**Kick-off memo: cable ladder, straight section**

Electrical contractors need a cable ladder to carry heavy power and control cables through factories, power stations and large buildings. We plan 40,000 straight sections a year at a factory cost below €45 each.

**Fit**
- Clear width 300 mm, to match the bends and tees already on sale.
- Cable layer up to 65 mm deep.
- No more than 400 mm wide overall, to pass between hanger rods, and 120 mm high, so that runs can be stacked.
- Brackets stand up to 3 m apart. No span may hold more than one joint.
- One fitter lifts a section: 25 kg at most.

**Load**
- 100 kg of cable per metre, plus an 80 kg person standing anywhere on one rung.
- Sag under both together: 15 mm at most, with nothing left bent.
- IEC 61537 applies, including 1.7 times the cable load without collapse.

**Cables**
- No cable may run more than 350 mm without support.
- At least 75% of the base stays open for cooling.
- Fitters use ties, M10 cleat bolts, and the 20 x 35 mm quarter-turn nuts of the 41 mm strut system (BS 6946). Each kind needs a place at least every 700 mm, without drilling.
- Long edges must be safe for bare hands and cable sheaths.

**Joints and earthing**
- Sections join with M10 square-neck bolts (ISO 8678; neck 9.42 to 10.58 mm), tightened with one spanner. The joint kit is a separate job.
- An M10 earth lug must fit anywhere along the run.

**Life**
- 20 years without repainting in damp halls and sheltered outdoor air, class C3 (ISO 9223).

We are a light-metalwork and welding shop. There is money for two sets of section tooling, and skilled hours are short.

---

**1. Loads to design for**

I size for 115 kg/m and 91 kg on one rung, about 15% above the brief, to leave room for clamps and later cables. Over a simple 3 m span:

- Cables: 115 x 9.81 = 1,128 N/m, so 1,128 x 3² / 8 = 1,269 N m, or 635 N m a rail.
- Person at mid-span: 893 N x 3 / 4 = 670 N m. Standing beside one rail, they put nearly all of it there.
- Worst rail: about 1,305 N m.

**2. Length: 3 m**

A section shorter than the bracket spacing could put two joints in one span. A section as long as the spacing puts every joint at the same place in its span, and I choose the quarter point, where bending is low in a continuous run. A 4 m section would weigh about 20 x 4 / 3 = 27 kg, over the one-fitter limit.

**3. Steel, and zinc after welding**

Aluminium has a third of steel's stiffness, so the same rail would sag about 37 mm at these loads, against the 15 allowed. Stainless steel would work, but the cost aim rules it out. That leaves carbon steel with a zinc coat.

Pre-galvanized strip carries about 20 µm a side, and welding burns it off. Class C3 air can take 2.1 µm a year, so it would last under 10 years. Hot-dipping the welded frame gives 65 µm: 65 / 2.1 = 31 years, with the welds covered too.

**4. Rails with their flanges outward**

Inward flanges would put ledges and clamps in the cable space. Outward flanges leave two flat webs 300 mm apart, a lower flange that can be clamped from outside, and a hollow for the splice plate. Overall width is 300 + 2 x 25 = 350 mm.

The rail is 100 mm high. The rungs fill the height from 4 to 25 mm, so 75 mm is left for cables. The 4 mm at the bottom is the outer radius of the rail's bend; above it the web is flat and the rung can butt square.

Each flange ends in a 10 mm lip, and the lip turns in again by 7 mm. The lips stiffen the flanges against buckling, and the return hides the strip's cut edge from hands. The returns stand 80 mm apart, so a splice plate narrower than that goes straight in.

**5. Rail thickness: set by sag**

With slots taken out all along, one rail has a second moment of area of about 421,000 mm⁴. With the person beside one rail, it sags 6.7 mm from cables and 5.7 mm from the person, 12.4 mm together. The same shape in 1.5 mm would reach about 15.7 mm at these loads. It would pass at the brief's own loads, with about 13.7 mm, but only by giving up my margin, so the rail is 2 mm.

The weakest section passes through two web slots and two flange holes. Its modulus is about 7,100 mm³, so bending stress is 1,305,000 / 7,100 = 184 MPa. S355 yields at 355. Twisting of the open section adds to this. With the person at mid-width I estimate 170 MPa in all, still to be tested.

**6. One slot pattern for joints, earthing and venting**

Two rows of 28 x 11 mm slots run the whole length of each web, 50 mm apart. After zinc a slot is 11 - 0.13 = 10.87 mm high. The largest M10 neck, 10.58, enters and cannot turn, so one spanner does the joint. The bolt heads sit on the cable side and the nuts outside. An earth lug bolts to any free slot.

The pitch is 300 / 7 = 42.86 mm. This puts a lower-row slot at the end of every rung, where it lets air and zinc through in the bath. The end slots lie half a pitch from the rail ends, so the pattern carries on across a joint.

Every third slot has a 7 mm hole beside it in both flanges. The lower flange and its lip form a gutter, and these holes drain it. They also take an M6 screw: its 12 mm pan head clears the return by 0.5 mm.

**7. Rungs that are strut channel, all mouth up**

A tube would take no strut nut. A flat bar would take no nut either. A 41.3 x 21 mm strut channel with a 22.2 mm mouth takes the nuts directly, and slots in its back take ties and M10 bolts.

All ten lie mouth up, from one set of tooling. Ties and M10 bolts pass through the mouth and the back slots under it, so every rung takes all three kinds of fixing, 300 mm apart, whichever way round a section lies. With every second rung turned over, places for strut nuts would come every 600 mm, but 900 mm apart at a joint where one section is reversed, 200 more than allowed.

Ten rungs at 300 mm pitch, the end ones 150 mm from the ends, keep the pitch across joints. They cover 10 x 41.3 / 3,000 = 14% of the base.

The channel is S235, 2.5 mm thick, the gauge on which strut nuts are rated. A rung carries 338 N of cable and 893 N at its middle: 338 x 0.3 / 8 + 893 x 0.3 / 4 = 80 N m. With a modulus of about 790 mm³ at a slot, that is 101 MPa, 0.43 of yield.

**8. Welds**

Bolted rungs would need more parts and more handling, and could work loose; the rungs also have to hold the rails upright. A fillet of 2 mm leg runs down each rung wall and round both its corners, 26 mm long. There are 40 beads, about 1 m of weld a section. With the person beside one rail, that end takes about 1,062 N on 2 x 26 x 1.4 = 73 mm² of throat, or 15 MPa in shear. Holding the rails upright adds bending to these beads, which must be worked out before release.

**Making**

- **Rails and rungs:** 240 km of rail and 120 km of rung a year justify roll forming. On a press brake the rails alone would need 480,000 bends. Both are punched flat from coil, formed and cut to length.
- **What this asks of the shape:** one thickness and one section all along, even hole pitches, and holes clear of the main bends. Punching starts from the cable face of the rail and the outer face of the rung, so burrs stay clear of the cables.
- **Two sets of tooling:** the rail's pattern is the same from either end, so one rail serves left and right.
- **Frame:** MAG welded in a jig, then hot-dip galvanized to ISO 1461.
- **Bought in:** coil, welding wire and zinc. Splice plates, bolts, clamps and cleats are sold separately.

**Assembly**

1. Lay the first rail in the jig, flanges outward, and pin it by its slots.
2. Set ten rungs against its web, all mouth up.
3. Bring up the second rail, clamp it, and check width and diagonals.
4. Tack, then weld from the middle outward.
5. Remove spatter, clean, and dip at a slant so that zinc runs out.
6. Dress zinc runs and spikes, measure the coat and bundle.

**Check against the brief**

- Clear width 300 mm: met.
- Cable depth 65 mm: met, 75.
- Overall 400 wide and 120 high: met, 350 and 100.
- One joint a span at most: met with 3 m sections on brackets up to 3 m apart.
- Mass 25 kg: met, about 20 with zinc.
- Sag 15 mm: met by calculation, 12.4 at my higher loads; to be confirmed by test.
- Nothing left bent: 184 MPa in rail bending and 101 MPa in the rung by calculation; twisting to be tested, and bending in the welds to be worked out.
- IEC 61537 and 1.7 times the cable load: to be tested. Buckling has not been worked out.
- Cable support every 350 mm: met, 300 between rung centres.
- Base 75% open: met, 86%.
- Each fixing every 700 mm: met, 300, across joints too, whichever way round the sections lie. The cleats' grip on the rung lips has to be tested.
- Safe long edges: met by the turned-in lips; slot edges are to be checked after dipping.
- M10 joint bolts and earth lugs: met, 10.87 mm slots.
- 20 years in C3: met by calculation, 31 at 65 µm, and 21 at the 45 µm that ISO 1461 allows locally on steel this thin.
- €45: not costed. Carbon steel, two rolled sections and short welds serve it.

**Weak spots I accept**

- A free rail end bends sideways easily, so ends must be spliced.
- A socket for the M6 flange screws will not pass the return; the nut needs an open spanner.
- A strut nut pulled hard enough will fold the rung's lips, at an estimated 5 kN, to be tested.

design.py (build123d, millimetres) builds the pieces and their assembly, and ends with product, the parts list, where each made piece names the folder of its shop programs. Its other words: bodies: what moves as one, the first standing still; joins: how the copies of a body hold; order: each copy with the way it comes from, and how far; carries: the load of its use; yearly: how many are made in a year; spec: the ratings, loads, sizes and flows of such a product.

FILE: design.py
"""Cable ladder 300 x 100, 3 m: two roll-formed rails and ten strut rungs, welded, then hot-dip galvanized."""
from build123d import *


# Ladder
LENGTH = 3000
WIDTH = 300  # between the webs
RUNG_PITCH = 300
RUNG_COUNT = LENGTH // RUNG_PITCH
RUNG_TOP = 25  # leaves 75 of cable depth
WORKING_LOAD = 115 * 9.81  # N a metre, on brackets one length apart at most, splices at quarter span
RUNG_LOAD = 91 * 9.81  # N more on one rung
SLOT_R = 1  # corners of the slot punches
ZINC_UM = 65  # ISO 1461

# Side rail
RAIL_STEEL = "structural steel S355"  # as cold-forming strip S355MC (EN 10149-2)
RAIL_T = 2
RAIL_H = 100
FLANGE = 25
LIP = 10
LIP_RETURN = 7
RAIL_BEND_R = RAIL_T  # inside
WEB_SLOT = (28, 11)  # holds the square neck of an M10 splice bolt (ISO 8678); takes an M10 earth lug
WEB_SLOT_PITCH = RUNG_PITCH / 7  # a slot of the lower row vents each rung end in the zinc bath
WEB_SLOT_ROWS = 50  # between the two rows
FLANGE_HOLE_D = 7  # drains the flange, or takes an M6 screw
FLANGE_HOLE_AT = 11.5  # from the cable face of the web: a pan head passes the return
FLANGE_HOLE_PITCH = 3 * WEB_SLOT_PITCH

# Rung: 41 x 21 strut channel (BS 6946), for strut nuts and cable clamps
RUNG_STEEL = "mild steel S235"
RUNG_T = 2.5  # the standard gauge, on which strut nuts are rated
RUNG_W = 41.3
RUNG_H = 21
MOUTH = 22.2
RUNG_LIP = 7  # turned in
RUNG_BEND_R = 2  # inside; two bends share each shoulder
CREASE_DEPTH = 0.4  # leaves 35.5 inside for a strut nut of 35
CREASE_W = 10.5  # its edges lie one thickness clear of the punched wall holes
RUNG_SLOT = (11, 22)  # for ties and M10 cleat bolts
RUNG_SLOT_PITCH = 25
WALL_HOLE_D = 5
WALL_HOLE_END = 25
WALL_HOLE_PITCH = 150

# Patterns (pitch along, pitch across, count, rows). Each piece is centred along x, its web or back on z = 0.
WEB_SLOT_GRID = (WEB_SLOT_PITCH, WEB_SLOT_ROWS, round(LENGTH / WEB_SLOT_PITCH), 2)
FLANGE_HOLE_GRID = (FLANGE_HOLE_PITCH, 0, int(LENGTH / FLANGE_HOLE_PITCH) + 1, 1)
RUNG_SLOT_GRID = (RUNG_SLOT_PITCH, 0, WIDTH // RUNG_SLOT_PITCH, 1)
WALL_HOLE_X = [WIDTH / 2 - WALL_HOLE_END - i * WALL_HOLE_PITCH for i in range(WIDTH // WALL_HOLE_PITCH)]


def rail_corners():
    """The (y, z) corners of the strip's mid-line on one side: web, flange, lip, return."""
    flange_y, return_y = (RAIL_H - RAIL_T) / 2, (RAIL_H + RAIL_T) / 2 - LIP
    lip_z = FLANGE - RAIL_T / 2
    return [(flange_y, RAIL_T / 2), (flange_y, lip_z), (return_y, lip_z), (return_y, FLANGE - LIP_RETURN)]


def rung_corners():
    """The (y, z) corners of the strip's mid-line on one side: back, creased wall, shoulder, lip."""
    wall_y, lip_y = (RUNG_W - RUNG_T) / 2, (MOUTH + RUNG_T) / 2
    middle, top = RUNG_H / 2, RUNG_H - RUNG_T / 2
    crease = [(wall_y, middle - CREASE_W / 2), (wall_y - CREASE_DEPTH, middle), (wall_y, middle + CREASE_W / 2)]
    return [(wall_y, RUNG_T / 2), *crease, (wall_y, top), (lip_y, top), (lip_y, RUNG_H - RUNG_LIP)]


def rolled_section(corners, t, bend_r):
    """A symmetric section of one thickness, with round bends."""
    other_side = [(-y, z) for y, z in reversed(corners)]
    with BuildSketch() as section:
        with BuildLine():
            FilletPolyline(*other_side, *corners, radius=bend_r + t / 2)
        trace(line_width=t)
    return section.sketch


def make_side_rail():
    with BuildPart() as rail:
        with BuildSketch(Plane.YZ):
            add(rolled_section(rail_corners(), RAIL_T, RAIL_BEND_R))
        extrude(amount=LENGTH / 2, both=True)
        with BuildSketch():
            with GridLocations(*WEB_SLOT_GRID):
                RectangleRounded(*WEB_SLOT, SLOT_R)
        extrude(amount=RAIL_T, mode=Mode.SUBTRACT)
        with BuildSketch(Plane.XZ):
            with Locations((0, FLANGE_HOLE_AT)), GridLocations(*FLANGE_HOLE_GRID):
                Circle(FLANGE_HOLE_D / 2)
        extrude(amount=RAIL_H / 2, both=True, mode=Mode.SUBTRACT)
    return rail.part


def make_rung():
    with BuildPart() as rung:
        with BuildSketch(Plane.YZ):
            add(rolled_section(rung_corners(), RUNG_T, RUNG_BEND_R))
        extrude(amount=WIDTH / 2, both=True)
        with BuildSketch():
            with GridLocations(*RUNG_SLOT_GRID):
                RectangleRounded(*RUNG_SLOT, SLOT_R)
        extrude(amount=RUNG_T, mode=Mode.SUBTRACT)
        with BuildSketch(Plane.XZ):
            with Locations([(x, RUNG_H / 2) for x in WALL_HOLE_X]):
                Circle(WALL_HOLE_D / 2)
        extrude(amount=RUNG_W / 2, both=True, mode=Mode.SUBTRACT)
    return rung.part


def rung_place(i):
    """Every rung lies mouth up, its slotted back below."""
    y = (i - (RUNG_COUNT - 1) / 2) * RUNG_PITCH
    return Location((0, y, RUNG_TOP - RUNG_H))


if __name__ == "__main__":
    side_rail, rung = make_side_rail(), make_rung()
    assembly = Compound(children=[
        Location((-WIDTH / 2, 0, RAIL_H / 2), (90, -90, 0)) * side_rail,  # Side rail-1
        Location((WIDTH / 2, 0, RAIL_H / 2), (90, 90, 0)) * side_rail,  # Side rail-2
        *[rung_place(i) * rung for i in range(RUNG_COUNT)],  # Rung
    ])

RAILS = ["Side rail-1", "Side rail-2"]
RUNGS = [f"Rung-{i + 1}" for i in range(RUNG_COUNT)]

product = {
    "name": "Galvanized steel cable ladder",
    "yearly": 40000,
    "pieces": {
        "Side rail": {"folder": "side_rail", "material": RAIL_STEEL, "finish": "zinc steel"},
        "Rung": {"folder": "rung", "material": RUNG_STEEL, "finish": "zinc steel"},
    },
    "bodies": {"ladder": RAILS + RUNGS},
    # A MAG fillet, leg 2, down each rung wall and round both its corners, 26 long; beads not drawn
    "joins": [[rung, rail, "weld"] for rung in RUNGS for rail in RAILS],
    "order": [  # in a welding jig; the frame is galvanized afterwards
        {"put": RAILS[:1]},
        {"put": RUNGS, "from": [1, 0, 0], "travel": 50},
        {"put": RAILS[1:], "from": [1, 0, 0], "travel": 50},
    ],
    "carries": [{"on": [rung], "newtons": WORKING_LOAD * RUNG_PITCH / 1000} for rung in RUNGS],
    "spec": {
        "size": [LENGTH, WIDTH + 2 * FLANGE, RAIL_H],
        "grams": 20000,  # about, with its zinc
        "mates": [[rung, "strut"] for rung in RUNGS] + [[rail, "splice plate"] for rail in RAILS],
        "loads": [{"on": RUNGS[0], "newtons": RUNG_LOAD, "way": [0, 0, -1], "at": [0, (RUNG_PITCH - LENGTH) / 2 - (RUNG_W + MOUTH) / 4, RUNG_TOP]}],  # on a shoulder, beside the mouth
        "cooling": "open air",
        "ip": 0,
    },
}
